Hand-over after the visit to the solar service contractor

The customer washes photovoltaic panels by hand, with brushes on poles. He wants a radio-controlled, tracked panel cleaning robot with two brush heads that washes whichever way it drives.

- **Volume and cost:** 200 a year. Making one should cost about €6,000, bought parts included. Tooling may take €10,000 in all. We are a sheet-metal and turning shop; our tumbler takes nothing longer than 300 mm.
- **Strip:** 1,400 mm washed per pass. Clamps and parapets stand close by, so nothing may reach more than 100 mm past either end of the strip.
- **Size:** at most 350 mm high, because cable trays cross the rows. At most 1,950 mm long for the van, with the hose gear taken off.
- **Mass:** 73 kg ready to run, without the hose. It must come apart for carrying to a roof.
- **Driving:** 40 m/min on the level. Wet slopes of 20 degrees at 20 m/min. Gaps of 600 mm between panel tables, whose heights differ by up to 15 mm.
- **Power:** 48 V, to suit his chargers, and three hours on a charge at a mean draw of 380 W.
- **Water:** a pressure washer gives 12 l/min at up to 60 bar through a hose with an M22 x 1.5 connection. The hose pulls with 30 N through its own weight. The robot must not drive over it or wind it up, however it turns.
- **Safety:** a rope secures the robot. A short fall loads it with 3,200 N, from behind, from the side or as the robot tips over an edge. The robot must stop by itself before a panel edge when it drives forwards or backwards.
- **Environment:** outdoors, in its own spray, IP65.

The designer's answer:

**What slope, gap and rope ask**

The mass budget is 73 kg, but my parts add up to an estimated 87 kg, so I size the drives for 87. On 20 degrees that is 87 x 9.81 x sin 20° = 292 N, or 146 N a track. Turning on the spot there, with friction of 0.5, a ground length of 0.94 m and tracks 0.77 m apart, adds 0.5 x 853 x cos 20° x 0.94 / (4 x 0.77) = 122 N a track. The rope's 3,200 N is by far the largest load.

**Brushes outside, tracks between**

One roller lies ahead of the tracks and one behind, so a brush always follows the tracks. The wheels stand 940 mm apart. To cross 600 mm on the tracks alone, the front wheels must land before the middle of the robot passes the edge. That needs 1,200 mm between axles and makes the robot 1,984 mm long, over the van's limit. I keep 940 mm and let the front brush reach the far table first. Until the wheels land it carries up to 853 x 130 / 902 = 123 N, if the centre of gravity is at the robot's middle.

**Keeping the brush motor inside the strip**

A motor in line with its roller is 165 mm long and breaks the 100 mm limit by itself. I lay it beside the roller and drive by 06B chain, with 15 teeth on both sprockets. The chain case then ends 74 mm past the strip. A 180 W motor with 12:1 gearing gives 0.57 x 12 x 0.94 = 6.4 N m at 250 rpm, or 80 N at the bristle tips. Real bristle drag has to be measured. The roller turns in self-aligning bearings, because chain and bristles bend it. Its idle end floats 3 mm each way, because the plastic tube grows more than the aluminium beam.

Each head hangs on two arms, pivoted 227 mm behind its roller axis. Screws in the arms let it down by up to 5 degrees, which is 20 mm of bristle engagement. It can rise 6 degrees above the point where the tips just touch, another 24 mm. That covers tables 15 mm apart in height.

**Track drive**

Both gearmotors lie across the tub, 235 mm long each in 550 mm of inside width. A 200 W motor with 28:1 gearing gives 0.637 x 28 x 0.94, just over 16.7 N m. At the 60.5 mm pitch radius that is 276 N a track, against 146 + 122 = 268 N for turning on the steepest slope. That margin rests on a guessed friction, so turns may draw on peak torque, which is twice the rating; the motors' heating is to be worked out. A spring brake must hold the robot without power. That takes 146 x 0.0605 / 28 = 0.32 N m at each motor, and the brake's torque is still to be specified. The wheel's outer end runs on a bearing on the side beam, so the gearbox shaft does not carry the belt as a cantilever. Eight acetal rollers a side, paired in rocking bogies, spread the weight over the glass. Their flanges guide the belt's edges.

**Hose over the top, rope underneath**

A hose from a low rear outlet would fall under the tracks at the first turn. A tall mast breaks the 350 mm limit. I use a level boom on a swivel in the lid. It reaches 1,159 mm from the swivel axis, just past the furthest corner at about 1,150 mm. Hose and boom weight bend its root with 40 N m. The 20 mm neck of the root sees 40,000 / 785 = 51 MPa at rest, without its notch.

The swivel seals on a 12 mm nose, so 60 bar lifts its cap with only 690 N. Water leaves above the lid and runs outside the tub, so a leaking hose cannot flood the electronics.

The rope ring stands on a post at the middle of the rear wall. Its pivot is 196 mm up, below the boom and, when the bristle tips just touch the glass, 11 mm above the hoods. The rear wall is 5 mm thick, the front one 3 mm. A sideways catch twists the open tub with 3,200 x 0.164 = 525 N m. A 2 mm channel across the floor closes into a box with it. Even if the channel took all of that, its shear would be 525,000 / (2 x 4,100 x 2) = 32 MPa. At 87 kg that becomes 38 MPa, where 5052 softened by welding may yield, so it belongs in the weld sum below.

**What €6,000 and a small tooling budget decide**

A moulded hood 1.4 m long would use up the tooling money, so hoods, lid and tub are cut and bent from 5052 sheet. Plates are laser-cut from 6061. Head beams are slotted 40 x 40 profile. All four wheels share one extruded pulley section, sawn and faced, with the same turned disc at each end. Roller shafts, drive hubs, idler axles and the swivel spindle are turned from stainless 303. Only the chain guard is formed in plastic, by vacuum over a simple tool. Lid, hoods and tub walls are too long for the tumbler, so their flat blanks are brushed before bending. The side beams are chamfered on the router.

The main bought parts are motors, battery, drivers, belts, chains, tufted rollers, bearings, seals, hose fittings, the 450 kg hoist ring and the lid's locking stay.

**Wires and sealing**

The battery feeds a fuse, the main switch, a contactor and four drivers. The stop button breaks the contactor's coil, which cuts all drives, and the control board then lets the brakes close. A hung board would leave them open on a slope, so the button also breaks the coil of a relay on the board, which cuts the current of both brakes. The sensors' cables leave through glands in the sloping end walls. Each head has one power plug and one water coupling. The lid closes on soft foam, and a breather drain at each end of the floor lets condensate out.

**Building and opening it**

The tub is welded and painted, then takes forks, gearmotors and electronics. Wheels and bogies go on, the belt slides on from the side, and outer discs and side beam close the track. Heads are built aside and pinned on. For carrying, two pins, a plug and a water coupling free each head, the battery lifts out, and the boom comes out after one thumb screw and the union of its feed hose. Before the lid is opened, a spring pin parks the boom along the hinge. It holds 40 / 0.07 = 570 N of its rated 1,200 N.

**Check against the brief**

- Strip of 1,400 mm: met. Overhang: 74 mm at the heads, but missed by the boom. When the hose pulls it sideways, its tip passes the end of the strip by 1,159 - 700 = 459 mm, about 220 mm above the glass. Question to the buyer: may it pass over clamps and low parapets there?
- Height: met, 302 mm over the cap's screws. Length: met, about 1,730 mm with both heads lowered.
- Mass of 73 kg: missed, estimated at 87 kg. Side beams, head beams and wheel discs must be lightened, by how much is to be worked out, but they weigh only about 10 kg together, so most of the excess stays, and a stronger rope mounting adds to it. Question to the buyer: what mass can he accept? Coming apart: met.
- 40 m/min: met at the motors' rated speed, where 107 rpm gives just over 40.
- 20 degree slope: met for drive force straight up, with 146 of 276 N a track. Grip on wet glass is to be tested.
- 600 mm gap: to be tested, since first the front brush and then the rear one has to bear part of the weight. The edge stop is released for it only while a button on the transmitter is held, so that it cannot stay off.
- Height steps of 15 mm: within the heads' travel. Whether the tracks climb them after a gap is to be tested.
- Three hours: met by the sum, and to be tested. A 25 Ah pack would give 1,200 Wh / 380 W = 3.2 h, but only when new and run right down. With 80 % of its capacity left, and a tenth of that kept in reserve, the battery needs 3 x 380 / (0.8 x 0.9) = 1,583 Wh, so I take 35 Ah, which is 1,680 Wh. That pack is about 3.2 kg heavier and 140 mm high, and its strap passes 8 mm under the lid. 48 V: met by the pack's rating. Question to the buyer: do his chargers suit lithium cells?
- 12 l/min at 60 bar: to be tested. Twelve 0.5 mm nozzles are sized for it. M22 x 1.5: met.
- Hose: 30 N met at rest, 51 MPa against about 110 MPa yield for 6061 near a weld. The neck's groove has sharp corners; they must be rounded and its fatigue worked out. Winding up: met, the swivel has no stop. Keeping clear in turns is to be tested.
- Rope, 3,200 N: missed, and to be tested once reinforced. The ring is rated at 4,400 N, but I expect weld toes at the rear wall and rim to yield locally. Both must be reinforced until a sum for all three directions, with the 3,200 N raised in step with the mass above 73 kg, keeps the welds below yield, which adds weight.
- Edge stop: to be tested. The sensors lead the wheels by only 99 mm, so speed is limited to 30 m/min above 10 degrees and 20 above 15. At 40 m/min down 10 degrees, braking with a friction of 0.5 takes 0.667² / (2 x 9.81 x 0.319) = 0.071 m, which leaves 0.04 s to react. The real delay must be worked out, and speed cut if it is longer. Nothing looks sideways; there the robot relies on driver and rope.
- IP65: to be tested.
- €6,000 and €10,000 of tooling: not costed; parts, work and tools must be summed for 200 a year before release. Bent sheet, common wheels and stock sections serve both.

The model that follows does not yet have the stronger rope mounting, the rounded groove in the boom's neck or the lighter beams and discs. The rope's mounting, the boom's neck and the costing hold up its release; weight, boom and chargers also need the buyer's answer.

design.py (build123d, millimetres) builds the pieces and their assembly, and ends with product, the parts list, where each made piece names the folder of its shop programs. Part 1 of 5:

FILE: design.py
"""Tracked solar panel cleaning robot with two brush heads. The front is at -x, its left side at -y."""
import math
from collections import defaultdict
from contextlib import contextmanager

from build123d import *


# ---- tub: a welded aluminium box
TUB_X, TUB_Y = 512, 280  # half length and half width
FLOOR_Z, FLOOR_T, RIM_T, SIDE_T = 32, 2, 3, 5  # underside, and the thickness of floor, rim and sides
END_T, END_BEND = {"front": 3, "rear": 5}, {"front": 3, "rear": 7.5}  # the rear wall takes the safety rope
LID_Z, LID_T, LID_BEND = 190, 1.5, 2
GASKET_T, GASKET_GAP, GASKET_W = 12, 7.5, 15  # soft EPDM foam, 50 N on each latch; with the hose on the boom it stays squeezed by 24 to 40 %
GASKET_SUNK = 0.2  # from the lid's face: the foam is drawn at its free thickness, into both lid and rim
RIM_Z = LID_Z - LID_T - GASKET_GAP
KNEE_Z, RIM_X, MOUTH_X, RIM_W = 120, 452, 428, 20  # the ends slope from the knee up to the rim
INNER_Y, FLOOR_TOP = TUB_Y - SIDE_T, FLOOR_Z + FLOOR_T
END_PATH = [(MOUTH_X - TUB_X, RIM_Z), (RIM_X - TUB_X, RIM_Z), (0, KNEE_Z), (0, FLOOR_Z)]
PANEL_UP = 32  # the row of fittings, up the slope from the knee
PANEL = {"gland": (245, 12), "switch": (-105, 22), "lamp": (-62, 16), "socket": (130, 20)}  # y and thread
DRAIN_X, DRAIN_D = 490, 12  # a breather drain at each end of the floor, where a slope gathers condensate
CROSS_X, CROSS_W, CROSS_H, CROSS_T = -30, 84, 50, 2  # a channel between battery and electronics; closed by the floor, it keeps the tub from twisting
CROSS_VENT = 10  # a notch in each leg vents the channel and lets condensate through

# ---- safety rope: a swivel ring on a post at the middle of the rear wall, above the hoods and under the boom
EYE_X, EYE_Z, EYE_THREAD, EYE_SHANK = 528, 186, 10, 25  # Z: the ring's seat
EYE_PIVOT, EYE_BAR, EYE_HALF, EYE_LEG, EYE_PIN = 10, 10, 17.5, 27, 6  # its bail
ANCHOR_W, ANCHOR_T, ANCHOR_BEND, ANCHOR_CAP_T = 70, 5, 7.5, 8
ANCHOR_IN, ANCHOR_OUT, ANCHOR_FOOT = 482, 550, 40  # it stands 8 mm clear of the lid's lip, and is open below for the nut's socket

# ---- water: it stays outside the tub, and runs from the swivel over the lid and along the right side
HOSE_D, HOSE_BORE, FERRULE_D, TAIL = 8, 5, 10, 28  # TAIL: from a fitting's middle to its hose
LID_CLIP_Y, GROMMET_U, GROMMET_HOLE = 190, 20, 20  # U: down the skirt from its bend
WALL_HOSE_Z, TEE_X, WALL_CLIP_X = 90, 150, (-260, -20, 260)
COUPLING_X, COUPLING_Z, COUPLING_RISE, COUPLING_L = 465, 130, 9.5, 72  # one for each head
LUG_SCREWS, LUG_T = [(-10, -16), (10, -16)], 3  # fixing lug of the tee and the couplings

# ---- lid
LID_X, LID_Y, SKIRT, SKIRT_ANGLE = 470, 285, 59, 40
LIP_Y, LIP_H = 279, 20  # drip lips at both ends
TRIM_T, TRIM_SIDE_X, TRIM_MID_X = 1.5, 424, 372
LATCH_X, LATCH_U, LATCH_BEZEL, LATCH_CUT, LATCH_LIFT = 343, 31, (50, 56), (40, 48), 25  # U: down the skirt from its bend
LATCH_PIVOT = (13, 1.5)  # down the skirt, and below its face
LATCH_WINDOW, LATCH_PADDLE = (34, 44), 20  # below the paddle, 20 mm of the window stay open as a finger well
KEEPER_DROP, KEEPER_OUT, KEEPER_H, KEEPER_T, KEEPER_PITCH = 24, 15.5, 26, 2, 32  # its edge is outboard of the pivot, so load draws the hook shut
KEEPER_SET = 1.5  # it shifts up and down in slots to set the gasket's squeeze
HINGE_X, HINGE_U, HINGE_DEPTH, HINGE_PIN, LID_OPEN = 343, 52, 14, 6, 105  # open, the lid leans 25 degrees past its balance
HINGE_W, HINGE_H, HINGE_NOSE, HINGE_BACK, HINGE_PITCH, KNUCKLE_T = 36, 16, 7, 11, 20, 10
KNUCKLE_SCREWS, HINGE_SPARE = (22, 36), 2  # down the skirt; degrees that the hinge has left when the stay locks
RAIL_SCREW_X, RAIL_Y, RAIL_L, RAIL_W, RAIL_H, RAIL_T = 350, 220, 840, 30, 20, 3  # a closed frame, bonded under the lid
BRIDGE_W, BRIDGE_T = 100, 8  # solid bar, which the boom twists
STRUT_X, STRUT_Y, STRUT_Z = -75, 150, 118  # the lid's locking stay: across on the bridge, height on the tub's side
STRUT_LUG_T, STRUT_LUG_W, STRUT_REACH, STRUT_PITCH, STRUT_PIN = 10, 30, 22, 18, (8, 10)  # PIN: an ISO 7379 shoulder
POST_X, POST_Y, POST_D, POST_H, BAIL_D, BAIL_X, BAIL_REACH, BAIL_R = 56, -245, 12, 11, 5, 43, 30, 8  # folding handle
BAIL_Z = 4
BAIL_DROOP = math.degrees(math.asin((BAIL_Z - BAIL_D / 2) / BAIL_REACH))  # folded, it lies on the lid
AERIAL, ENTRY, DISPLAY = (28, -112), (200, 30), (298, -110)  # fittings on the lid
DISPLAY_BEZEL, DISPLAY_CUT, DISPLAY_PITCH, ENTRY_PITCH = (52, 26, 5), (30, 18), 42, 32

# ---- swivel and boom; heights are above the lid
SWIVEL_X, BOOM_YAW = -40, 7
BASE_L, BASE_W, BASE_T, BASE_SCREWS = 86, 130, 6, (60, 104)
HUB_D, HUB_Z0, HUB_Z1, CAP_D, CAP_Z1, CAP_FLAT, CAP_FLAT_Z, CAP_BOLTS = 78, 15.5, 80, 48, 110, 19.5, 88, 40
FOOT_D, FOOT_H, OUTLET_Z, OUTLET_SLOT = 40, 15, 8, 14  # the spindle's foot and its water outlet
LOWER_BEARING_Z, UPPER_BEARING_Z, SPINDLE_Z0, SPINDLE_BORE, END_PLAY = 17, 64, -22, 7, 0.2
NOSE_D, NOSE_Z0, NOSE_Z1, O_RING_Z, O_RING, O_RING_GROOVE = 12, 76, 90, (81.5, 86.5), (9.5, 1.5), (9.5, 2.1)  # squeezed by 13 %; 60 bar lift the cap with 690 N
PARK_ANGLE, PARK_R, PARK_PIN, PARK_TRAVEL = 135, 70, 10, 8  # an index plunger parks the boom along the hinge: with the hose on, 40 N m are 570 N of its 1200
PARK_THREAD, PARK_THREAD_L, PARK_T, PARK_BOSS = 16, 26, 20, 14  # its bracket turns with the hub
PARK_FLAT, PARK_FOOT, PARK_WAIST, PARK_PITCH, PARK_SCREW_Z = 29, (10, 52), 20, 39, 34  # the bracket's seat on the hub
INDEX_D, INDEX_COLLAR, INDEX_TOP, INDEX_BORE = 15, 20, 14.5, 10.5  # the pin's bush in the base
BOOM_Z, BOOM_D, BOOM_WALL, BOOM_END = 50, 35, 2.5, 1115
SOCKET_D, SOCKET_R, LOCK_R, LOCK_FACE = 24, 16, 27, 22  # boom socket and its locking screw
ROOT_R, ROOT_STUB, ROOT_COLLAR, PLUG_IN, TIP_L = 16.5, 23, 6, 15, 20
BOOM_START = ROOT_R + ROOT_STUB + ROOT_COLLAR
PIPE_D, PIPE_BORE, PIPE_Z, PIPE_START, PIPE_FOOT, PIPE_BEND = 13, 6.4, 100, 29, 385, 32  # orange feed pipe: a DN6 hose, which takes none of the boom's bending
PIPE_SLOT, PIPE_LEAD, TIP_THREAD, TIP_SEAT = (28, 19), 27, 20, 12  # it bends into the boom through a grommet, and runs on inside to the coupling
BOOM_DRAIN = 5  # underneath, in front of each plug
G14, G14_PITCH, R18, R18_PITCH = 13.16, 1.337, 9.73, 0.907  # pipe threads G1/4, ISO 228, and R1/8, ISO 7

# ---- tracks: T10 belts
WHEEL_X, WHEEL_Z, TRACK_Y, TRACK_W = 470, 70, 385, 100
TEETH, TOOTH_PITCH, TOOTH_H, CORD = 38, 10, 2.5, 1
LANE_W = 20  # a smooth lane for the road rollers along each edge; the teeth stand between them
PITCH_R = TEETH * TOOTH_PITCH / (2 * math.pi)
RIM_R, RIM_BORE_R, WHEEL_W = PITCH_R - CORD, 54.5, 102
PORT_R, PORTS, PORT_D = 45, 6, 9  # screw ports of the rim
RIM_SEAT_R, RIM_SEAT_L = 40.8, 2.5  # their bosses are bored to centre the discs
DISC_D, DISC_T, DISC_L, DISC_BORE, HUB_BOLTS = 128, 4, 17, 26, 44
WHEEL_CLIP, WHEEL_FLOAT = (33.7, 1.2), 2  # DIN 472, groove and thickness; each wheel's outboard bearing floats on its journal
WHEEL_IN, WHEEL_OUT = TRACK_Y - WHEEL_W / 2 - DISC_T, TRACK_Y + WHEEL_W / 2 + DISC_T
FRAME_Y, FRAME_T, FRAME_UP, FRAME_DOWN, FRAME_NOSE = 445, 10, 19, 26, 30  # side beam
TENSION, BRACKET_PITCH = 6, 32  # the idler's travel each way
STUB_D, STUB_FLANGE, STUB_BOLTS, STUB_FLOAT = 17, 38, 28, 0.8  # the stub floats until the wheel has centred it
BOGIE_X, BOGIE_Z, BOGIE_DROP, BOGIE_HALF, BOGIE_ROCK = (-273, -91, 91, 273), 57, 30, 55, 3
CHEEK_T, CHEEK_H, CHEEK_GAP, ROLLER_AXLE, BOGIE_SHAFT, BUSH_END = 4, 28, 109, 10, 16, 21
ROLLER_D, ROLLER_TREAD, ROLLER_WAIST = 33, 19, 24  # the waist clears the teeth by 2 mm
GUIDE_D, GUIDE_T, GUIDE_FLARE = 40, 3, (3, 1)  # the rollers' flanges reach 3.5 mm down both edges of the track
BOGIE_IN = 325  # shoulder of the bogie shaft
DRIVE_PILOT, DRIVE_BOLTS, DRIVE_SHAFT, DRIVE_COLLAR, DRIVE_L = 50, 70, 14, 17, 235  # 60 mm planetary gearmotor
HUB_IN, HOUSING_FLANGE, HOUSING_HOLE, SET_SCREW_Y = 281, 8, 56, 314
SEAL, HOUSING_BOSS, HUB_LEAD = (25, 40, 7), (52, 15), (22.5, 3.5)  # the hub's land runs on 3 mm past the seal's inner lip

# ---- edge sensors: they lead the wheels by 99 mm, so the controller allows 40 m/min up to 10 degrees of slope, 30 up to 15 and 20 up to 20
SENSOR_Z, SENSOR_T, SENSOR_BEND, SENSOR_AT, SENSOR_PITCH = 120, 5, 7.5, (57, 374), 46  # AT: from the end wall, and across
SENSOR_ROOT, SENSOR_SCREWS, SENSOR_SCREW_Z = (234, 278), (243, 263), 94
SENSOR_PLAN = [(13, SENSOR_ROOT[0]), (46, SENSOR_ROOT[0], 4), (46, 325, 6), (76, 342, 6), (76, 406, 4), (22, 406, 4), (22, 330, 6),  # clear of the fully tensioned track
               (18, 320, 6), (18, SENSOR_ROOT[1], 3), (13, SENSOR_ROOT[1])]

# ---- brush heads; places are x and z from the brush's axis, x away from the tub
BRUSH_X, BRUSH_Z, BRUSH_D, BRUSH_L = 772, 80, 160, 1400
CORE_D, CORE_BORE, TUFT_PITCH, TUFTS, TUFT_ANGLE = 70, 60, 12.5, 16, 9
CROSS_PIN_Y = BRUSH_L / 2 - 2.5 * TUFT_PITCH
BEAM_AT, BEAM, BEAM_Y, BEAM_PORT = (-104, 16), 40, 722, 15  # 40 x 40 profile, slot 8
SLOT_LIP, SLOT_DEEP = 4.5, 12.2
PLATE_T, END_R, ANGLE_SCREW = 8, 26, (-49, 9)
ANGLE_LEGS, ANGLE_T, ANGLE_Z, ANGLE_Y = (45, 20), 4, (2, 26), 710
HOOD_PATH = [(-77, 44), (-77, 85), (43, 105), (88, 60), (88, 10)]
HOOD_Y, HOOD_T, HOOD_BEND, RIB_T, RIB_R = 710, 1.5, 2, 2, 70
DENT_L, DENT_W, DENT_H, DENT_U = 164, 34, 3, 61  # six pressed recesses; U: up the top facet
DENT_Y = [225 * (k - 2.5) for k in range(6)]
HOOD_SCREW_Y, HOOD_SCREW_U, HANGER_Y, HANGER_SCREW_Z = (-450, 0, 450), 76, (-665, -135, 135, 665), 50
STAY_W, STAY_T, HANGER_T, HANGER_REACH, HANGER_R = 48, 4, 8, 17, 82.5
SPRAY_AT, SPRAY_D, SPRAY_WALL, SPRAY_Y, SPRAY_AIM = (69, 62), 16, 3, 702, -75  # the fans pass 5 degrees clear of bristles and lip
ORIFICE = 0.5  # twelve pass 12 l/min at 60 bar, of which the hoses lose 3.5
ELBOW_AIM, RIB_CLIP = 135, (-56, 64)  # the feed hose runs outside the hood's rib
PIVOT_AT, ARM_Y, ARM_T, HEAD_PIN = (-227, 10), 190, 20, 10
HEAD_LIFT, HEAD_DROP = 6, 5  # degrees; let down by 5, the bristles engage by 20 mm
ARM_HALF, ARM_TAIL, DEPTH_SCREW_X, TONGUE = 15, 25, 40, (3, 8)
FORK_W, FORK_SLOT, FORK_FLOOR, FORK_UP, FORK_L, FORK_SLOPE = 51.5, 23, 12, 16, 98, 40  # the slot as extruded leaves the raw arm 1.5 mm a side
FORK_SCREWS = [(y, z) for y in (-18, 18) for z in (-22, 8)]
FORK_BACK = BRUSH_X + PIVOT_AT[0] - TUB_X
FORK_DOWN = round(ARM_HALF * math.cos(math.radians(HEAD_LIFT)) + ARM_TAIL * math.sin(math.radians(HEAD_LIFT)), 1)  # the arm's tail stops on the fork's floor
HANDLE_Y = 66
HOSE_CLIP_Y = (535, 655)  # on top of the beam
CHAIN_PITCH, CHAIN_LINKS, SPROCKET_TEETH, CHAIN_SET = 9.525, 52, 15, 3  # 06B-1; the motor shifts by CHAIN_SET each way
CHAIN_C = (CHAIN_LINKS - SPROCKET_TEETH) / 2 * CHAIN_PITCH
SPROCKET_R = CHAIN_PITCH / 2 / math.sin(math.pi / SPROCKET_TEETH)
MOTOR_TILT = {"front": 4, "rear": 20}  # the chain case rises toward the motor
CASE_R, SLEEVE_OVAL, SLEEVE_L, SLEEVE_WALL, SLEEVE_PORT, SLEEVE_CAP_T = 36, 9, 184, 2.5, 37.5, 3
MOTOR_PILOT, MOTOR_BOLTS, MOTOR_L, BRUSH_SHAFT, SHAFT_END, KEY_Y, CHAIN_Y = 40, 52, 165, 15, 760, 746, 755.4
CARRIER_Y, CARRIER_PILOT, CARRIER_BOLTS = 708, 42, 51  # roller bearing housing
CARRIER_D, CARRIER_NOSE, BRUSH_BEARING_Y, BORE_CLIP = 62, 7.8, 714, (37, 1.5)  # CLIP: DIN 472, groove and thickness
GUARD_H, GUARD_T, GUARD_DRAFT, GUARD_EDGE, GUARD_GAP, GUARD_POSTS = 40, 2, 3, 4, 2, (48, 126)
GUARD_SEAL_T, GUARD_SEAL_W, GUARD_DRAIN = 3, 5, (4, 10)  # foam under its rim; the drain's size and height
PLUG_L, PLUG_LIP, END_FLOAT = 40, 2, 3  # the idle end floats each way: the tube outgrows the beam by 1.6 mm in 25 K

# ---- inside the tub
BATTERY_X, BATTERY, BATTERY_RAIL = -250, (200, 330, 140), (20, 3, 300)
STRAP_W, STRAP_T, STRAP_STUD_Y, PAD_T, PAD_GAP = 40, 2, 190, 6, 4
TRAY_X, TRAY, TRAY_T, TRAY_LIFT, TRAY_POSTS, COVER_LIFT = 210, (380, 450), 2, 12, (356, 426), 60
TRAY_Z = FLOOR_TOP + TRAY_LIFT
DECK_Z = TRAY_Z + TRAY_T
DRIVER, DRIVER_X, DRIVER_Y = (110, 70, 32), 315, (-165, -60, 60, 165)
BLOCK_AT, CONTACTOR_AT, FUSE_AT = (200, 0), (140, -150), (70, -195)
EARS = [((DRIVER_X, y), (0, 41)) for y in DRIVER_Y] + [(BLOCK_AT, (22, 0)), (CONTACTOR_AT, (0, 32)), (FUSE_AT, (0, 19))]  # units and their screws
BOARD_AT, BOARD, BOARD_T, BOARD_LIFT = (92, 10), (120, 170), 1.6, 8
BOARD_HOLES = [(s * x, y) for s in (-1, 1) for x, y in ((55, -80), (43, 0), (55, 80))]
BOARD_PLUGS = {  # keyed, upright sockets: x and y on the board
    "supply": (-28, -76), "stop": (-8, -76), "coil": (10, -76), "left brake": (28, -76),
    "right brake": (52, -62), "front brush": (52, -44), "left track": (52, -26), "right track": (52, -8), "rear brush": (52, 10),
    "rear lamp": (52, 26), "rear left sensor": (52, 42), "rear right sensor": (52, 60),
    "front lamp": (-52, 26), "front left sensor": (-52, 42), "front right sensor": (-52, 60), "display": (28, 76), "aerial": (-12, 76)}

# ---- P-clips
P_CLIP_D = HOSE_D
P_CLIP_W = 10  # width of the band
P_CLIP_T = 1.2  # thickness of the band
P_CLIP_BEND = 1  # inner radius of the upper leg's bend
P_CLIP_HOLE = 4.4  # screw hole
P_CLIP_HX = 12.0  # from the cable's axis to the screw
P_CLIP_END = 17.0  # from the cable's axis to the legs' end
CLIP_LEG, CLIP_RISE = 2 * P_CLIP_T + 0.2, P_CLIP_D / 2 + P_CLIP_T

EDGE_BREAK = 0.3  # on the cut edges that a hand meets: drawn on the large sheets, whose blanks are brushed, and milled on the side beams
COARSE = {3: 0.5, 4: 0.7, 5: 0.8, 6: 1, 8: 1.25, 10: 1.5, 12: 1.75}
BEARINGS = {"6002": (15, 32, 9), "2202": (15, 35, 14), "6004": (20, 42, 12)}
SEAT = {number: outside / 2 - 0.01 for number, (_, outside, _) in BEARINGS.items()}  # radii: N7 bores
JOURNAL = {number: bore / 2 + 0.005 for number, (bore, _, _) in BEARINGS.items()}  # k5 shafts, where they turn
SLIDING = {number: bore / 2 - 0.01 for number, (bore, _, _) in BEARINGS.items()}  # g6 axles, where they stand
SHAFT_CLIP = (14.3, 1.1)  # the groove for DIN 471 15 x 1
CLINCH = {3: 4.2, 4: 5.4, 5: 6.4, 6: 8.7}  # holes for self-clinching standoffs and nuts
X, Y, Z = Vector(1, 0, 0), Vector(0, 1, 0), Vector(0, 0, 1)
ON_Z0 = (Align.CENTER, Align.CENTER, Align.MIN)
UNDER_Z0 = (Align.CENTER, Align.CENTER, Align.MAX)


# ---------------------------------------------------------------- sketching and drilling
def polar(radius, degrees):
    return radius * math.cos(math.radians(degrees)), radius * math.sin(math.radians(degrees))


def ring(diameter, count, start=0):
    """Places on a bolt circle."""
    return [polar(diameter / 2, start + 360 * k / count) for k in range(count)]


def corners(length, width):
    return [(a * length / 2, b * width / 2) for a in (-1, 1) for b in (-1, 1)]


def outline(points):
    """A flat face through corners (x, y), or (x, y, radius) where they are rounded."""
    spots, runs = [Vector(p[0], p[1]) for p in points], []
    for k, (p, spot) in enumerate(zip(points, spots)):
        a, b = (spots[k - 1] - spot).normalized(), (spots[(k + 1) % len(spots)] - spot).normalized()
        radius, half = p[2] if len(p) > 2 else 0, math.radians(a.get_angle(b)) / 2
        back = radius / math.tan(half)
        runs.append([spot + a * back, spot + (a + b).normalized() * (radius / math.sin(half) - radius), spot + b * back] if radius else [spot])
    edges = []
    for run, following in zip(runs, runs[1:] + runs[:1]):
        if len(run) == 3:
            edges.append(Edge.make_three_point_arc(*run))
        if (following[0] - run[-1]).length > 1e-6:
            edges.append(Edge.make_line(run[-1], following[0]))
    face = Face(Wire(edges))
    return face if face.normal_at().Z > 0 else -face


def shifted(path, by):
    """The path moved to its right."""
    spots = [Vector(*p[:2]) for p in path]
    rights = [(b - a).normalized().cross(Z) for a, b in zip(spots, spots[1:])]
    moves = [(a + b) * (by / (1 + a.dot(b))) for a, b in zip(rights[:1] + rights, rights + rights[-1:])]
    return [((p + m).X, (p + m).Y) for p, m in zip(spots, moves)]


def strip(path, thickness, radius):
    """Section of a bent sheet that lies to the right of path; radius is the bends' inner one."""
    spots = [Vector(*p) for p in path]
    to_right = [(b - a).cross(c - b).Z < 0 for a, b, c in zip(spots, spots[1:], spots[2:])]
    left = [0, *(radius + thickness * r for r in to_right), 0]
    right = [0, *(radius + thickness * (not r) for r in to_right), 0]
    return outline([(*p, r) for p, r in zip(path, left)] + [(*p, r) for p, r in zip(shifted(path, thickness), right)][::-1])


def chamfered(profile):
    """A turned half section, (radius, z) or (radius, z, chamfer), as plain points."""
    spots, points = [Vector(p[0], p[1]) for p in profile], []
    for k, (p, spot) in enumerate(zip(profile, spots)):
        near = (spots[k - 1], spots[(k + 1) % len(spots)])
        points += [spot + (n - spot).normalized() * p[2] for n in near] if len(p) > 2 else [spot]
    return [(round(p.X, 4), round(p.Y, 4)) for p in points]


def turn(profile, grooves=()):
    """Adds a body of revolution about z to the part in hand, less its grooves (diameter, z from, z to)."""
    revolve(Plane.XZ * outline(chamfered(profile)), Axis.Z)
    for d, z0, z1 in grooves:
        revolve(Plane.XZ * outline([(d / 2, z0), (d / 2 + 10, z0), (d / 2 + 10, z1), (d / 2, z1)]), Axis.Z, mode=Mode.SUBTRACT)


def bore_groove(d, z0, z1):
    """Cuts a groove into the bore of the part in hand."""
    add(Solid.make_cylinder(d / 2, z1 - z0, Plane.XY.offset(z0)), mode=Mode.SUBTRACT)


def cut_edges(sheet, thickness):
    """The sharp edges along both faces of a bent sheet that has no holes yet. With broken=False a piece keeps them square, as its blank is cut."""
    normals = defaultdict(list)
    for face in sheet.faces():
        for edge in face.edges():
            normals[edge].append(face.normal_at(edge @ 0.5))
    return [edge for edge, (a, b) in normals.items() if a.get_angle(b) > 45 and abs(edge.length - thickness) > 0.01]


def hole(at, along, d, depth, reamed=False):
    return {"at": tuple(at), "along": tuple(along), "d": d, "depth": depth, "reamed": reamed}


def tapped(at, along, size, length, pitch=None, depth=None):
    """A thread of that length; the drill goes three pitches further, or to depth."""
    pitch = pitch or COARSE[size]
    return {**hole(at, along, round(size - pitch + 0.001, 1), depth or length + 3 * pitch), "tap": size, "pitch": pitch, "length": length}


def through(places, top, size, tap=False, reamed=False):
    """Holes down through a plate whose upper face is at top."""
    return [tapped((x, y, top), -Z, size, top, depth=top + 1) if tap else hole((x, y, top), -Z, size, top + 1, reamed) for x, y in places]


def drill(holes):
    """Takes the holes out of the part in hand."""
    drills = []
    for h in holes:
        wall = [(h["tap"] / 2, -0.01), (h["tap"] / 2, h["length"]), (h["d"] / 2, h["length"])] if "tap" in h else [(h["d"] / 2, -0.01)]
        section = Plane.XZ * outline([(0, -0.01), *wall, (h["d"] / 2, h["depth"]), (0, h["depth"])])
        drills.append(Plane(h["at"], z_dir=h["along"]) * Solid.revolve(section, 360, Axis.Z))
    add(drills, mode=Mode.SUBTRACT)


def skirt(side, u, depth=0):
    """The lid's skirt, u down from its bend and depth under its face: z points out of it, x along the robot."""
    run, fall = polar(1, SKIRT_ANGLE)
    normal = Vector(0, side * fall, run)
    return Plane(Vector(0, side * (LID_Y + u * run), -u * fall) - normal * depth, x_dir=X, z_dir=normal)


def slope(y):
    """The end wall's sloping face at the row of fittings."""
    up = Vector(RIM_X - TUB_X, 0, RIM_Z - KNEE_Z).normalized()
    return Plane(Vector(0, y, KNEE_Z) + up * PANEL_UP, x_dir=Y, z_dir=Y.cross(up))


def facet(u, y):
    """The hood's top facet, u up from its inner bend; x runs along the hood."""
    (x0, z0), (x1, z1) = HOOD_PATH[1:3]
    up = Vector(x1 - x0, 0, z1 - z0).normalized()
    return Plane(Vector(x0, y, z0) + up * u, x_dir=Y, z_dir=up.cross(Y))


HINGE_AT = skirt(1, HINGE_U, HINGE_DEPTH).origin + Z * LID_Z
LATCH_AT = skirt(-1, *LATCH_PIVOT).origin + Z * LID_Z
KEEPER_Z = LATCH_AT.Z - KEEPER_DROP
KEEPER_SCREW_DROP = 15
STRUT_FOOT = Vector(STRUT_X, STRUT_REACH - INNER_Y, STRUT_Z)
STRUT_HEAD = Vector(STRUT_X, STRUT_Y, LID_Z - LID_T - BRIDGE_T - STRUT_REACH)
STRUT_L = (STRUT_HEAD - STRUT_FOOT).length
STRUT_STROKE = (HINGE_AT + (STRUT_HEAD - HINGE_AT).rotate(Axis.X, -LID_OPEN) - STRUT_FOOT).length - STRUT_L
STRUT_LUG_X = STRUT_X - STRUT_PIN[1] / 2 - STRUT_LUG_T  # the lugs' far face


# ---------------------------------------------------------------- tub
FLOOR_ENDS = (END_T["front"] - TUB_X, TUB_X - END_T["rear"])
FLOOR_HOLES = through([(TRAY_X + x, y) for x, y in corners(*TRAY_POSTS)], FLOOR_T, 4) + through([(BATTERY_X, s * STRAP_STUD_Y) for s in (-1, 1)], FLOOR_T, 6)


def make_tub_floor():
    with BuildPart() as floor:
        with Locations((sum(FLOOR_ENDS) / 2, 0)):
            Box(FLOOR_ENDS[1] - FLOOR_ENDS[0], 2 * INNER_Y, FLOOR_T, align=ON_Z0)
        drill(through([(-DRAIN_X, 0), (DRAIN_X, 0)], FLOOR_T, DRAIN_D + 0.3))
        drill(FLOOR_HOLES)  # for clinch studs
    return floor.part


DRIVE_SCREWS = [(WHEEL_X + x, WHEEL_Z + z) for x, z in ring(DRIVE_BOLTS, 4, 45)]
BRACKET_SCREWS = [(-WHEEL_X, WHEEL_Z + s * BRACKET_PITCH / 2) for s in (-1, 1)]
HINGE_SCREWS = [(e * HINGE_X + s * HINGE_PITCH / 2, HINGE_AT.Z) for e in (-1, 1) for s in (-1, 1)]
KEEPER_SCREWS = [(e * LATCH_X + s * KEEPER_PITCH / 2, KEEPER_Z - KEEPER_SCREW_DROP) for e in (-1, 1) for s in (-1, 1)]
STRUT_SCREWS = [(STRUT_LUG_X + STRUT_LUG_T / 2, STRUT_Z + s * STRUT_PITCH / 2) for s in (-1, 1)]
WATER_LUGS = [(TEE_X, WALL_HOSE_Z, -1), (-COUPLING_X, COUPLING_Z, -1), (COUPLING_X, COUPLING_Z, 1)]  # x, z, and whether the lug points up
WATER_SCREWS = [(x + u, z - v * up) for x, z, up in WATER_LUGS for u, v in LUG_SCREWS]
WALL_CLIP_SCREWS = [(x, WALL_HOSE_Z + P_CLIP_HX) for x in WALL_CLIP_X]
LEFT_SIDE_HOLES = through(KEEPER_SCREWS, SIDE_T, 4, tap=True) + through(STRUT_SCREWS, SIDE_T, 5.5)
RIGHT_SIDE_HOLES = through(WATER_SCREWS + WALL_CLIP_SCREWS, SIDE_T, 4, tap=True)


def end_outline(end):
    """The outside of an end wall, from the floor to the rim."""
    radius = END_BEND[end] + END_T[end]
    return [(TUB_X, FLOOR_Z), (TUB_X, KNEE_Z, radius), (RIM_X, RIM_Z, radius)]


def tub_side(hinged, broken):
    with BuildPart() as side:
        with BuildSketch():
            add(outline(end_outline("rear") + [(-p[0], *p[1:]) for p in end_outline("front")[::-1]]))
            for places, d in (([(WHEEL_X, WHEEL_Z)], HOUSING_HOLE), (DRIVE_SCREWS, 5.5), (BRACKET_SCREWS + HINGE_SCREWS * hinged, 6.6), ([(x, BOGIE_Z) for x in BOGIE_X], 9)):
                with Locations(*places):
                    Circle(d / 2, mode=Mode.SUBTRACT)
        extrude(amount=SIDE_T)
        if broken:  # round its outer face; the inner edges lie in the seams and are drawn square
            chamfer(side.faces().sort_by(Axis.Z)[0 if hinged else -1].outer_wire().edges(), EDGE_BREAK)
        drill(RIGHT_SIDE_HOLES if hinged else LEFT_SIDE_HOLES)
    return side.part


def make_left_tub_side(broken=True):
    return tub_side(hinged=False, broken=broken)


def make_right_tub_side(broken=True):
    return tub_side(hinged=True, broken=broken)


PANEL_HOLES = [*PANEL.values(), (-PANEL["gland"][0], PANEL["gland"][1])]
END_WALL_HOLES = [hole((0, s * y, SENSOR_SCREW_Z), -X, CLINCH[5], END_T["rear"] + 1) for s in (-1, 1) for y in SENSOR_SCREWS]
FORK_PLACES = [(s * ARM_Y + y, BRUSH_Z + PIVOT_AT[1] + z) for s in (-1, 1) for y, z in FORK_SCREWS]


def tub_end(end, broken):
    with BuildPart() as wall:
        with BuildSketch(Plane.XZ):
            add(strip(END_PATH, END_T[end], END_BEND[end]))
        extrude(amount=INNER_Y, both=True)
        if broken:  # the outer edge of its foot; those that seams run into are drawn square
            chamfer(wall.edges().group_by(Axis.Z)[0].sort_by(Axis.X)[-1], EDGE_BREAK)
        drill([hole(slope(y).origin, -slope(y).z_dir, d + 0.3, END_T[end] + 1) for y, d in PANEL_HOLES])
        drill([hole((0, y, z), -X, 6.6, END_T[end] + 1) for y, z in FORK_PLACES] + END_WALL_HOLES)
    return wall.part


def make_tub_end(broken=True):
    return tub_end("front", broken)


def make_rear_tub_end(broken=True):
    return tub_end("rear", broken)


ANCHOR_TOP = EYE_Z - ANCHOR_CAP_T
ANCHOR_PLAN = [(ANCHOR_IN, ANCHOR_W / 2), (ANCHOR_OUT, ANCHOR_W / 2), (ANCHOR_OUT, -ANCHOR_W / 2), (ANCHOR_IN, -ANCHOR_W / 2)]


def make_rope_post():
    """A U whose cheeks follow the rear wall over its knee."""
    with BuildPart() as post:
        with BuildSketch(Plane.XY.offset(ANCHOR_FOOT)):
            add(strip(ANCHOR_PLAN, ANCHOR_T, ANCHOR_BEND))
        extrude(amount=ANCHOR_TOP - ANCHOR_FOOT)
        with BuildSketch(Plane.XZ):
            add(outline([*end_outline("rear"), (MOUTH_X, RIM_Z), (MOUTH_X, FLOOR_Z)]))
        extrude(amount=ANCHOR_W, both=True, mode=Mode.SUBTRACT)
    return post.part


def make_rope_post_cap():
    with BuildPart() as cap:
        with BuildSketch():
            add(outline([(x, y, ANCHOR_BEND + ANCHOR_T if x == ANCHOR_OUT else 2) for x, y in ANCHOR_PLAN]))
            with Locations((EYE_X, 0)):
                Circle(EYE_THREAD / 2 + 0.25, mode=Mode.SUBTRACT)
        extrude(amount=ANCHOR_CAP_T)
    return cap.part


def make_rim_bar():
    with BuildPart() as bar:
        Box(2 * MOUTH_X, RIM_W, RIM_T)
    return bar.part


def make_cross_member():
    """It stands on z = 0, and runs from side plate to side plate."""
    half = CROSS_W / 2
    with BuildPart() as member:
        with BuildSketch(Plane.XZ):
            add(strip([(-half, 0), (-half, CROSS_H), (half, CROSS_H), (half, 0)], CROSS_T, CROSS_T))
        extrude(amount=INNER_Y, both=True)
        with BuildSketch(Plane.YZ):
            Circle(CROSS_VENT / 2)
        extrude(amount=CROSS_W, both=True, mode=Mode.SUBTRACT)
    return member.part


def angle_section(w, h, wall):
    return outline([(0, 0), (w, 0), (w, wall), (wall, wall), (wall, h), (0, h)])


def make_battery_rail():
    leg, wall, length = BATTERY_RAIL
    with BuildPart() as rail:
        with BuildSketch():
            add(angle_section(leg, leg, wall))
        extrude(amount=length / 2, both=True)
    return rail.part


def make_lid_gasket():
    with BuildPart() as gasket:
        with BuildSketch():
            RectangleRounded(2 * (MOUTH_X + 3 + GASKET_W), 2 * (TUB_Y - 3), 5 + GASKET_W)
            offset(amount=-GASKET_W, mode=Mode.SUBTRACT)
        extrude(amount=GASKET_T)
    return gasket.part


def make_latch_keeper():
    with BuildPart() as keeper:
        with BuildSketch(Plane.YZ):
            add(strip([(0, KEEPER_T - KEEPER_H), (0, KEEPER_T), (KEEPER_OUT, KEEPER_T)], KEEPER_T, KEEPER_T))
        extrude(amount=KEEPER_PITCH / 2 + 8, both=True)
        with BuildSketch(Plane.XZ), Locations(*[(s * KEEPER_PITCH / 2, -KEEPER_SCREW_DROP) for s in (-1, 1)]):
            SlotCenterToCenter(2 * KEEPER_SET, 4.5, rotation=90)
        extrude(amount=-KEEPER_T, mode=Mode.SUBTRACT)
    return keeper.part


HINGE_REACH, HINGE_SLOT = HINGE_AT.Y - TUB_Y, KNUCKLE_T + 0.6
HINGE_FORK_HOLES = [tapped((s * HINGE_PITCH / 2, 0, 0), Z, 6, 13) for s in (-1, 1)] + [hole((-HINGE_W / 2, 0, HINGE_REACH), X, HINGE_PIN - 0.03, HINGE_W + 1, reamed=True)]


def make_hinge_fork():
    with BuildPart() as fork:
        Box(HINGE_W, HINGE_H, HINGE_REACH + HINGE_NOSE, align=ON_Z0)
        with Locations((0, 0, HINGE_REACH - HINGE_BACK)):
            Box(HINGE_SLOT, HINGE_H, HINGE_BACK + HINGE_NOSE, align=ON_Z0, mode=Mode.SUBTRACT)  # its floor stops the knuckle's nose
        drill(HINGE_FORK_HOLES)
    return fork.part


KNUCKLE_TOP = HINGE_DEPTH - LID_T
KNUCKLE_HOLES = [tapped((u - HINGE_U, KNUCKLE_TOP, KNUCKLE_T / 2), -Y, 5, KNUCKLE_TOP - 2, depth=KNUCKLE_TOP) for u in KNUCKLE_SCREWS] + through([(0, 0)], KNUCKLE_T, HINGE_PIN + 0.1, reamed=True)


def make_hinge_knuckle():
    """x runs down the skirt, y toward it."""
    nose = polar(math.hypot(HINGE_BACK, 7), 180 + math.degrees(math.atan2(7, HINGE_BACK)) + LID_OPEN + SKIRT_ANGLE + HINGE_SPARE)
    with BuildPart() as knuckle:
        with BuildSketch():
            add(outline([(-38, KNUCKLE_TOP), (6, KNUCKLE_TOP), nose, (5, -9.5, 8), (-7, -9.5, 8), (-11, 2), (-38, 2, 2)]))
        extrude(amount=KNUCKLE_T)
        drill(KNUCKLE_HOLES)
    return knuckle.part


STRUT_LUG_HOLES = through([(STRUT_REACH, 0)], STRUT_LUG_T, 6, tap=True)
STRUT_BRACKET_HOLES = STRUT_LUG_HOLES + [tapped((0, s * STRUT_PITCH / 2, STRUT_LUG_T / 2), X, 5, 13) for s in (-1, 1)]


def strut_lug(holes):
    """It stands on x = 0."""
    half = STRUT_LUG_W / 2
    with BuildPart() as lug:
        with BuildSketch():
            add(outline([(0, -half), (STRUT_REACH + 11, -half, 12), (STRUT_REACH + 11, half, 12), (0, half)]))
        extrude(amount=STRUT_LUG_T)
        drill(holes)
    return lug.part


def make_stay_lug():
    return strut_lug(STRUT_LUG_HOLES)


def make_stay_bracket():
    return strut_lug(STRUT_BRACKET_HOLES)


SENSOR_HOLES = [(SENSOR_AT[0], SENSOR_AT[1] + s * SENSOR_PITCH / 2) for s in (-1, 1)]


def sensor_holes(hand):
    return [hole((x, hand * y, 0), -Z, 3.4, SENSOR_T + 1) for x, y in SENSOR_HOLES]


def sensor_plate(hand):
    """z = 0 is its top, x = 0 the end wall."""
    with BuildPart() as plate:
        with BuildSketch(Plane.XZ.offset(-hand * sum(SENSOR_ROOT) / 2)):
            add(strip([(0, SENSOR_SCREW_Z - SENSOR_Z - 9), (0, 0), (SENSOR_PLAN[0][0], 0)], SENSOR_T, SENSOR_BEND))
        extrude(amount=(SENSOR_ROOT[1] - SENSOR_ROOT[0]) / 2, both=True)
        with BuildSketch():
            add(outline([(p[0], hand * p[1], *p[2:]) for p in SENSOR_PLAN]))
        extrude(amount=-SENSOR_T)
        drill([hole((0, hand * y, SENSOR_SCREW_Z - SENSOR_Z), X, 5.5, SENSOR_T + 1) for y in SENSOR_SCREWS])
        drill(sensor_holes(hand))
    return plate.part


def make_sensor_plate():
    return sensor_plate(1)


def make_mirrored_sensor_plate():
    return sensor_plate(-1)


# ---------------------------------------------------------------- lid; z = 0 is its top
SKIRT_EDGE = skirt(1, SKIRT).origin
LID_PATH = [(-SKIRT_EDGE.Y, SKIRT_EDGE.Z), (-LID_Y, 0), (LID_Y, 0), (SKIRT_EDGE.Y, SKIRT_EDGE.Z)]
RAIL_SCREWS = corners(2 * RAIL_SCREW_X, 2 * RAIL_Y)
SWIVEL_SCREWS = corners(*BASE_SCREWS)
ENTRY_SCREWS = [(ENTRY[0] + s * ENTRY_PITCH / 2, ENTRY[1]) for s in (-1, 1)]
DISPLAY_SCREWS = [(DISPLAY[0] + s * DISPLAY_PITCH / 2, DISPLAY[1]) for s in (-1, 1)]  # from below
LID_CLIP_SCREW = (SWIVEL_X + P_CLIP_HX, LID_CLIP_Y)
GROMMET = skirt(1, GROMMET_U).location * Pos(SWIVEL_X, 0)


def make_lid(broken=True):
    with BuildPart() as lid:
        with BuildSketch(Plane.YZ.offset(3 - LID_X)):
            add(strip(LID_PATH, LID_T, LID_BEND))
        extrude(amount=2 * LID_X - 3)
        with BuildSketch(Plane.XZ):  # front lip
            add(strip([(-LID_X - LID_T, -LIP_H), (-LID_X - LID_T, 0), (3 - LID_X, 0)], LID_T, LID_BEND))
        extrude(amount=LIP_Y, both=True)
        if broken:
            chamfer(cut_edges(lid.part, LID_T), EDGE_BREAK)
        with BuildSketch():
            for places, d in ((RAIL_SCREWS + [(s * POST_X, POST_Y) for s in (-1, 1)], 5.5), ([(SWIVEL_X + x, y) for x, y in SWIVEL_SCREWS] + [AERIAL], 6.6), ([(SWIVEL_X, 0)], 21), ([ENTRY], 12), ([LID_CLIP_SCREW], 4.5), (ENTRY_SCREWS + DISPLAY_SCREWS, 3.4)):
                with Locations(*places):
                    Circle(d / 2)
            with Locations(DISPLAY):
                RectangleRounded(DISPLAY_CUT[0] + 0.4, DISPLAY_CUT[1] + 0.4, 1)
        extrude(amount=-LID_T, mode=Mode.SUBTRACT)
        with BuildSketch(skirt(-1, LATCH_U)):
            with Locations((-LATCH_X, 0), (LATCH_X, 0)):
                RectangleRounded(LATCH_CUT[0] + 0.4, LATCH_CUT[1] + 0.4, 1)
        extrude(amount=-LID_T, mode=Mode.SUBTRACT)
        drill([hole(skirt(1, u).origin + X * e * HINGE_X, -skirt(1, u).z_dir, 5.5, LID_T + 1) for u in KNUCKLE_SCREWS for e in (-1, 1)])
        drill([hole(GROMMET.position, -skirt(1, GROMMET_U).z_dir, GROMMET_HOLE, LID_T + 1)])
    return lid.part


def make_lid_trim(broken=True):
    """Caps the lid's rear edge, and is its drip lip there."""
    with BuildPart() as trim:
        with BuildSketch(Plane.YZ.offset(TRIM_MID_X)):
            add(strip(shifted(LID_PATH, -TRIM_T), TRIM_T, LID_T + LID_BEND))
        extrude(amount=LID_X - TRIM_MID_X)
        with BuildSketch():
            with BuildLine():
                ThreePointArc((TRIM_SIDE_X, -LIP_Y), (TRIM_MID_X + 1, 0), (TRIM_SIDE_X, LIP_Y))
                Polyline((TRIM_SIDE_X, LIP_Y), (TRIM_SIDE_X, 400), (0, 400), (0, -400), (TRIM_SIDE_X, -400), (TRIM_SIDE_X, -LIP_Y))
            make_face()
        extrude(amount=SKIRT, both=True, mode=Mode.SUBTRACT)
        with BuildSketch(Plane.XZ):
            add(strip([(LID_X, TRIM_T), (LID_X + 4, TRIM_T), (LID_X + 4, -LIP_H)], TRIM_T, LID_BEND))
        extrude(amount=LIP_Y, both=True)
        if broken:
            chamfer(cut_edges(trim.part, TRIM_T), EDGE_BREAK)
    return trim.part


def channel_section(w, h, wall):
    return outline([(-w / 2, 0), (w / 2, 0), (w / 2, h), (w / 2 - wall, h), (w / 2 - wall, wall), (wall - w / 2, wall), (wall - w / 2, h), (-w / 2, h)])


LID_RAIL_HOLES = [hole((0, 0, s * RAIL_SCREW_X), Y, CLINCH[5], RAIL_T + 1) for s in (-1, 1)]


def make_lid_rail():
    with BuildPart() as rail:
        with BuildSketch():
            add(channel_section(RAIL_W, RAIL_H, RAIL_T))
        extrude(amount=RAIL_L / 2, both=True)
        drill(LID_RAIL_HOLES)
    return rail.part


BRIDGE_L, LID_RIB_X = 2 * RAIL_Y - RAIL_W, (RAIL_L - RAIL_W) / 2


def make_lid_rib():
    """One across each end of the frame keeps the lid straight along the gasket."""
    with BuildPart() as rib:
        with BuildSketch():
            add(channel_section(RAIL_W, RAIL_H, RAIL_T))
        extrude(amount=BRIDGE_L / 2, both=True)
    return rib.part


BRIDGE_HOLES = through(SWIVEL_SCREWS, BRIDGE_T, 6.6) + through([(0, 0)], BRIDGE_T, 20.5) + through([(P_CLIP_HX, LID_CLIP_Y)], BRIDGE_T, 4, tap=True)


def make_lid_bridge():
    with BuildPart() as bridge:
        Box(BRIDGE_W, BRIDGE_L, BRIDGE_T, align=ON_Z0)
        drill(BRIDGE_HOLES)
    return bridge.part


POST_STUD = 9
HANDLE_POST = [(0, -POST_STUD), (2.5, -POST_STUD, 0.5), (2.5, 0), (POST_D / 2, 0), (POST_D / 2, POST_H, 1.5), (0, POST_H)]
POST_RELIEF = [(3.8, -1.5, 0)]
POST_HOLES = [hole((-POST_D / 2, 0, BAIL_Z), X, BAIL_D + 0.3, POST_D + 1)]


def make_handle_post():
    with BuildPart() as post:
        turn(HANDLE_POST, POST_RELIEF)
        drill(POST_HOLES)
    return post.part


BAIL_END = POST_X + POST_D / 2 - 1


def make_lid_handle():
    with BuildPart() as bail:
        with BuildLine() as path:
            FilletPolyline((-BAIL_END, 0), (-BAIL_X, 0), (-BAIL_X, -BAIL_REACH), (BAIL_X, -BAIL_REACH), (BAIL_X, 0), (BAIL_END, 0), radius=BAIL_R)
        with BuildSketch(Plane.YZ.offset(-BAIL_END)):
            Circle(BAIL_D / 2)
        sweep(path=path.line)
    return bail.part


# ---------------------------------------------------------------- swivel and boom
INDEX_AT = polar(PARK_R, PARK_ANGLE)
BASE_HOLES = through([INDEX_AT], BASE_T, INDEX_D, reamed=True)


def make_swivel_base():
    with BuildPart() as base:
        with BuildSketch():
            RectangleRounded(BASE_L, BASE_W, 6)
            with Locations(Rot(0, 0, PARK_ANGLE)):  # ear for the index bush
                SlotCenterPoint((PARK_R / 2, 0), (PARK_R, 0), 2 * INDEX_D)
            Circle(FOOT_D / 2 + 0.3, mode=Mode.SUBTRACT)
            Rectangle(OUTLET_SLOT, BASE_W, align=(Align.CENTER, Align.MIN), mode=Mode.SUBTRACT)  # clocks the spindle by its outlet
            with Locations(*SWIVEL_SCREWS):
                Circle(3.3, mode=Mode.SUBTRACT)
        extrude(amount=BASE_T)
        drill(BASE_HOLES)
    return base.part


INDEX_BUSH = [(INDEX_BORE / 2, 0.3, 0.3), (INDEX_D / 2 + 0.025, 0.3, 0.5), (INDEX_D / 2 + 0.025, BASE_T), (INDEX_COLLAR / 2, BASE_T), (INDEX_COLLAR / 2, INDEX_TOP, 0.5), (INDEX_BORE / 2, INDEX_TOP, 0.8)]
INDEX_DRAIN = [hole((INDEX_COLLAR / 2, 0, BASE_T + 2.5), -X, 3, INDEX_COLLAR / 2 - 3)]


def make_index_bush():
    with BuildPart() as bush:
        turn(INDEX_BUSH)
        drill(INDEX_DRAIN)
    return bush.part


PARK_TOP = HUB_Z0 + PARK_THREAD_L  # drawn back, the pin ends level with the hub's underside, over hose and screws
PARK_SCREWS = [(s * PARK_PITCH / 2, PARK_SCREW_Z) for s in (-1, 1)]  # across, and height
PARK_BRACKET_HOLES = ([tapped((PARK_R, 0, PARK_T), -Z, PARK_THREAD, PARK_T, 1.5, depth=PARK_T + 1)]
                      + [hole((PARK_FLAT + PARK_FOOT[0], y, z - PARK_TOP + PARK_T), -X, 6.6, PARK_FOOT[0] + 1) for y, z in PARK_SCREWS])


def make_parking_bracket():
    """The origin is on the swivel's axis."""
    face, ear = PARK_FLAT + PARK_FOOT[0], PARK_FOOT[1] / 2
    half = [(PARK_FLAT, ear, 1), (face, ear, 2), (face, PARK_WAIST / 2, 4), (PARK_R - PARK_BOSS, PARK_BOSS, 20), (PARK_R + PARK_BOSS, PARK_BOSS, PARK_BOSS)]
    with BuildPart() as bracket:
        with BuildSketch():
            add(outline(half + [(x, -y, r) for x, y, r in half[::-1]]))
        extrude(amount=PARK_T)
        drill(PARK_BRACKET_HOLES)
    return bracket.part


LOWER_BEARING_TOP, CIRCLIP_Z = LOWER_BEARING_Z + BEARINGS["6004"][2], UPPER_BEARING_Z + BEARINGS["6002"][2] + END_PLAY
SPINDLE_FLOOR = OUTLET_Z + 0.5  # the bore ends above the lid, so that no water can enter the tub
SPINDLE = [(0, SPINDLE_Z0), (10, SPINDLE_Z0, 1.2), (10, 0), (FOOT_D / 2, 0, 0.5), (FOOT_D / 2, FOOT_H, 0.5), (12.5, FOOT_H), (12.5, LOWER_BEARING_Z),
           (SLIDING["6004"], LOWER_BEARING_Z), (SLIDING["6004"], LOWER_BEARING_TOP + 1), (9.9, LOWER_BEARING_TOP + 2), (9.9, UPPER_BEARING_Z - 1, 0.5),
           (SLIDING["6002"], UPPER_BEARING_Z - 1), (SLIDING["6002"], NOSE_Z0, 0.5), (NOSE_D / 2, NOSE_Z0), (NOSE_D / 2, NOSE_Z1, 0.8),
           (SPINDLE_BORE / 2, NOSE_Z1), (SPINDLE_BORE / 2, SPINDLE_FLOOR), (0, SPINDLE_FLOOR)]
SPINDLE_GROOVES = [(17.7, -3, 0), (SHAFT_CLIP[0], CIRCLIP_Z, CIRCLIP_Z + SHAFT_CLIP[1]),  # thread relief, circlip
                   *((O_RING_GROOVE[0], z - O_RING_GROOVE[1] / 2, z + O_RING_GROOVE[1] / 2) for z in O_RING_Z)]
SPINDLE_PORT = [tapped((0, FOOT_D / 2, OUTLET_Z), -Y, R18, 10, R18_PITCH, depth=(FOOT_D + SPINDLE_BORE) / 2 + 0.5)]


def make_swivel_spindle():
    with BuildPart() as spindle:
        turn(SPINDLE, SPINDLE_GROOVES)
        drill(SPINDLE_PORT)
    return spindle.part

CAP_Z0, CAP_SCREWS = NOSE_Z0 + 1, ring(CAP_BOLTS, 4, 45)
SWIVEL_HUB = [(SEAT["6004"], HUB_Z0, 0.5), (HUB_D / 2, HUB_Z0, 1), (HUB_D / 2, HUB_Z1, 4), (SEAT["6002"], HUB_Z1, 0.5), (SEAT["6002"], UPPER_BEARING_Z),
              (13.5, UPPER_BEARING_Z), (13.5, UPPER_BEARING_Z - 1.5), (12, UPPER_BEARING_Z - 1.5), (12, LOWER_BEARING_TOP + 1.5), (17, LOWER_BEARING_TOP + 1.5), (17, LOWER_BEARING_TOP), (SEAT["6004"], LOWER_BEARING_TOP)]
HUB_HOLES = [*(tapped((x, y, HUB_Z1), -Z, 4, 12) for x, y in CAP_SCREWS),
             tapped((LOCK_R, LOCK_FACE, BOOM_Z), -Y, 6, LOCK_FACE - SOCKET_D / 2 + 2, depth=LOCK_FACE - 7),  # the boom's locking screw
             *(tapped(Vector(PARK_FLAT, y, z).rotate(Axis.Z, PARK_ANGLE), (*polar(-1, PARK_ANGLE), 0), 6, 12) for y, z in PARK_SCREWS),
             hole((-HUB_D / 2, 0, NOSE_Z0 - 1.5), X, 2.5, HUB_D / 2 - SEAT["6002"] + 1)]  # weep hole between the seals and the bearings
LOCK_SPOT = 14


def make_swivel_hub():
    with BuildPart() as hub:
        turn(SWIVEL_HUB)
        with Locations(Rot(0, 0, PARK_ANGLE) * Pos(PARK_FLAT, 0, PARK_TOP)):  # flat and shoulder for the parking bracket
            Box(HUB_D, HUB_D, PARK_TOP, align=(Align.MIN, Align.CENTER, Align.MAX), mode=Mode.SUBTRACT)
        drill(HUB_HOLES)
        drill([hole((SOCKET_R, 0, BOOM_Z), X, SOCKET_D, HUB_D), hole((LOCK_R, LOCK_FACE, BOOM_Z), Y, LOCK_SPOT, HUB_D)])  # socket, spot face
    return hub.part


CAP_PILOT_R, CAP_BORE_R = SEAT["6002"] - 0.015, NOSE_D / 2 + 0.05  # the upper bearing's seat centres the cap on the spindle
SWIVEL_CAP = [(0, CAP_Z1), (CAP_D / 2, CAP_Z1, 0.5), (CAP_D / 2, HUB_Z1, 0.5), (CAP_PILOT_R, HUB_Z1), (CAP_PILOT_R, CAP_Z0, 0.5), (CAP_BORE_R, CAP_Z0, 1), (CAP_BORE_R, NOSE_Z1 + 1), (0, NOSE_Z1 + 1)]
CAP_WAY = [hole((0, 0, NOSE_Z1), Z, SPINDLE_BORE, PIPE_Z - NOSE_Z1 + 4)]
CAP_HOLES = [tapped((CAP_FLAT, 0, PIPE_Z), -X, G14, 12, G14_PITCH, depth=CAP_FLAT), *(hole((x, y, CAP_Z1), -Z, 4.5, CAP_Z1 - HUB_Z1 + 1) for x, y in CAP_SCREWS)]


def make_swivel_cap():
    with BuildPart() as cap:
        turn(SWIVEL_CAP)
        with Locations(*[(s * (CAP_FLAT + 5), 0, CAP_FLAT_Z) for s in (-1, 1)]):
            Box(10, CAP_D, CAP_Z1, align=ON_Z0, mode=Mode.SUBTRACT)  # flats, one of them the port's seat
        drill(CAP_WAY + CAP_HOLES)
    return cap.part


BOOM_PLUG_R = BOOM_D / 2 - BOOM_WALL - 0.1
BOOM_ROOT = [(0, 0), (SOCKET_D / 2 - 0.04, 0, 1), (SOCKET_D / 2 - 0.04, ROOT_STUB), (BOOM_D / 2, ROOT_STUB, 0.5), (BOOM_D / 2, ROOT_STUB + ROOT_COLLAR),
             (BOOM_PLUG_R, ROOT_STUB + ROOT_COLLAR), (BOOM_PLUG_R, ROOT_STUB + ROOT_COLLAR + PLUG_IN, 1), (0, ROOT_STUB + ROOT_COLLAR + PLUG_IN)]
ROOT_GROOVE = [(20, LOCK_R - ROOT_R - 3.5, LOCK_R - ROOT_R + 3.5)]


def make_boom_root():
    with BuildPart() as root:
        turn(BOOM_ROOT, ROOT_GROOVE)
    return root.part


BOOM_DRAINS = [hole((x, 0, -BOOM_D / 2), Z, BOOM_DRAIN, BOOM_WALL + 1) for x in (BOOM_START + PLUG_IN + BOOM_DRAIN / 2, BOOM_END - PLUG_IN - BOOM_DRAIN / 2)]


def make_boom_tube():
    with BuildPart() as tube:
        with BuildSketch(Plane.YZ.offset(BOOM_START)):
            Circle(BOOM_D / 2)
            Circle(BOOM_D / 2 - BOOM_WALL, mode=Mode.SUBTRACT)
        extrude(amount=BOOM_END - BOOM_START)
        with BuildSketch(Plane.XY.offset(BOOM_D / 2)), Locations((PIPE_FOOT, 0)):
            SlotOverall(*PIPE_SLOT)
        extrude(amount=-BOOM_D / 2, mode=Mode.SUBTRACT)
        drill(BOOM_DRAINS)
    return tube.part


TIP_PORT = [tapped((0, 0, TIP_L), -Z, TIP_THREAD, 12, 1.5)]
BOOM_TIP = [(TIP_PORT[0]["d"] / 2, -PLUG_IN), (BOOM_PLUG_R, -PLUG_IN, 1), (BOOM_PLUG_R, 0), (BOOM_D / 2, 0), (BOOM_D / 2, TIP_L, 4), (TIP_PORT[0]["d"] / 2, TIP_L)]


def make_boom_tip():
    with BuildPart() as tip:
        turn(BOOM_TIP)
        drill(TIP_PORT)
    return tip.part


# ---------------------------------------------------------------- wheels, frames and bogies
def rim_section():
    """T10 pulley section with six screw ports."""
    groove = [(RIM_R, -3.2), (RIM_R - TOOTH_H - 0.4, -2), (RIM_R - TOOTH_H - 0.4, 2), (RIM_R, 3.2)]  # radius, and way along the rim
    teeth = outline([(*polar(r, 360 * k / TEETH + math.degrees(way / RIM_R)), 0.5) for k in range(TEETH) for r, way in groove])
    with BuildSketch() as hollow:
        Circle(RIM_BORE_R)
        with PolarLocations(PORT_R, PORTS):
            Circle(PORT_D / 2, mode=Mode.SUBTRACT)
            Rectangle(RIM_BORE_R - PORT_R + 1, 3.5, align=(Align.MIN, Align.CENTER), mode=Mode.SUBTRACT)
            Circle(1.65)
    return Face(teeth.outer_wire(), [f.outer_wire() for f in hollow.faces()])


RIM_HOLES = [tapped((x, y, s * WHEEL_W / 2), -Z * s, 4, 11) for x, y in ring(2 * PORT_R, PORTS) for s in (-1, 1)]


def make_wheel_rim():
    with BuildPart() as rim:
        extrude(Plane.XY.offset(-WHEEL_W / 2) * rim_section(), WHEEL_W)
        with Locations((0, 0, -WHEEL_W / 2), (0, 0, WHEEL_W / 2)):
            Cylinder(RIM_SEAT_R, 2 * RIM_SEAT_L, mode=Mode.SUBTRACT)
        drill(RIM_HOLES)
    return rim.part


DISC_PILOT_R = RIM_SEAT_R - 0.02
WHEEL_DISC = [(DISC_BORE / 2, 0, 0.5), (DISC_D / 2, 0, 1), (DISC_D / 2, DISC_T, 0.8), (DISC_PILOT_R, DISC_T), (DISC_PILOT_R, DISC_T + 2, 0.5), (28, DISC_T + 2), (28, DISC_L, 1),
              (SEAT["6002"], DISC_L, 0.5), (SEAT["6002"], DISC_T), (DISC_BORE / 2, DISC_T)]
WHEEL_BEARING_W = BEARINGS["6002"][2]
DISC_GROOVE = (WHEEL_CLIP[0], DISC_T + WHEEL_BEARING_W, DISC_T + WHEEL_BEARING_W + WHEEL_CLIP[1] + 0.1)
DISC_HOLES = ([hole((x, y, 0), Z, 4.5, DISC_T + 1) for x, y in ring(2 * PORT_R, PORTS)] + [hole((x, y, 0), Z, 6, DISC_T + 1) for x, y in ring(2 * PORT_R, PORTS, 30)]
              + [tapped((x, y, 0), Z, 5, DISC_L, depth=DISC_L + 1) for x, y in ring(HUB_BOLTS, 4, 45)])


def make_wheel_disc():
    with BuildPart() as disc:
        turn(WHEEL_DISC)
        bore_groove(*DISC_GROOVE)
        drill(DISC_HOLES)  # screws, drains, and threads for the drive hub
    return disc.part


HUB_FACE, HUB_FLANGE, HUB_KEYED, KEYWAY = WHEEL_IN - HUB_IN, 6, 42, (5.02, 9.3)  # DIN 6885 keyway: width, and floor from the axis
DRIVE_HUB = [(DRIVE_SHAFT / 2 + 0.01, 0, 0.5), (HUB_LEAD[0] / 2, 0), (SEAL[0] / 2, HUB_LEAD[1]), (SEAL[0] / 2, 25), (16, 25, 0.5), (16, HUB_FACE - HUB_FLANGE),
             (28, HUB_FACE - HUB_FLANGE, 0.5), (28, HUB_FACE, 0.5), (DISC_BORE / 2 - 0.02, HUB_FACE),
             (DISC_BORE / 2 - 0.02, HUB_FACE + 3.5, 0.5), (10, HUB_FACE + 3.5, 0.3), (10, HUB_KEYED), (DRIVE_SHAFT / 2 + 0.01, HUB_KEYED)]
DRIVE_HUB_HOLES = [hole((x, y, HUB_FACE), -Z, 5.5, HUB_FLANGE + 1) for x, y in ring(HUB_BOLTS, 4, 45)] + [tapped((16, 0, SET_SCREW_Y - HUB_IN), -X, 6, 10, depth=11)]


def make_drive_hub():
    with BuildPart() as hub:
        turn(DRIVE_HUB)
        Box(KEYWAY[1], KEYWAY[0], HUB_KEYED, align=(Align.MIN, Align.CENTER, Align.MIN), mode=Mode.SUBTRACT)
        drill(DRIVE_HUB_HOLES)
    return hub.part


HOUSING_SPIGOT, HOUSING_PILOT_R = SIDE_T - 0.3, DRIVE_PILOT / 2 + 0.02  # it reaches through the wall, and centres on the gearbox itself
SEAL_Z = HOUSING_BOSS[1] - SEAL[2] - 0.5  # the seal is pressed home on this floor
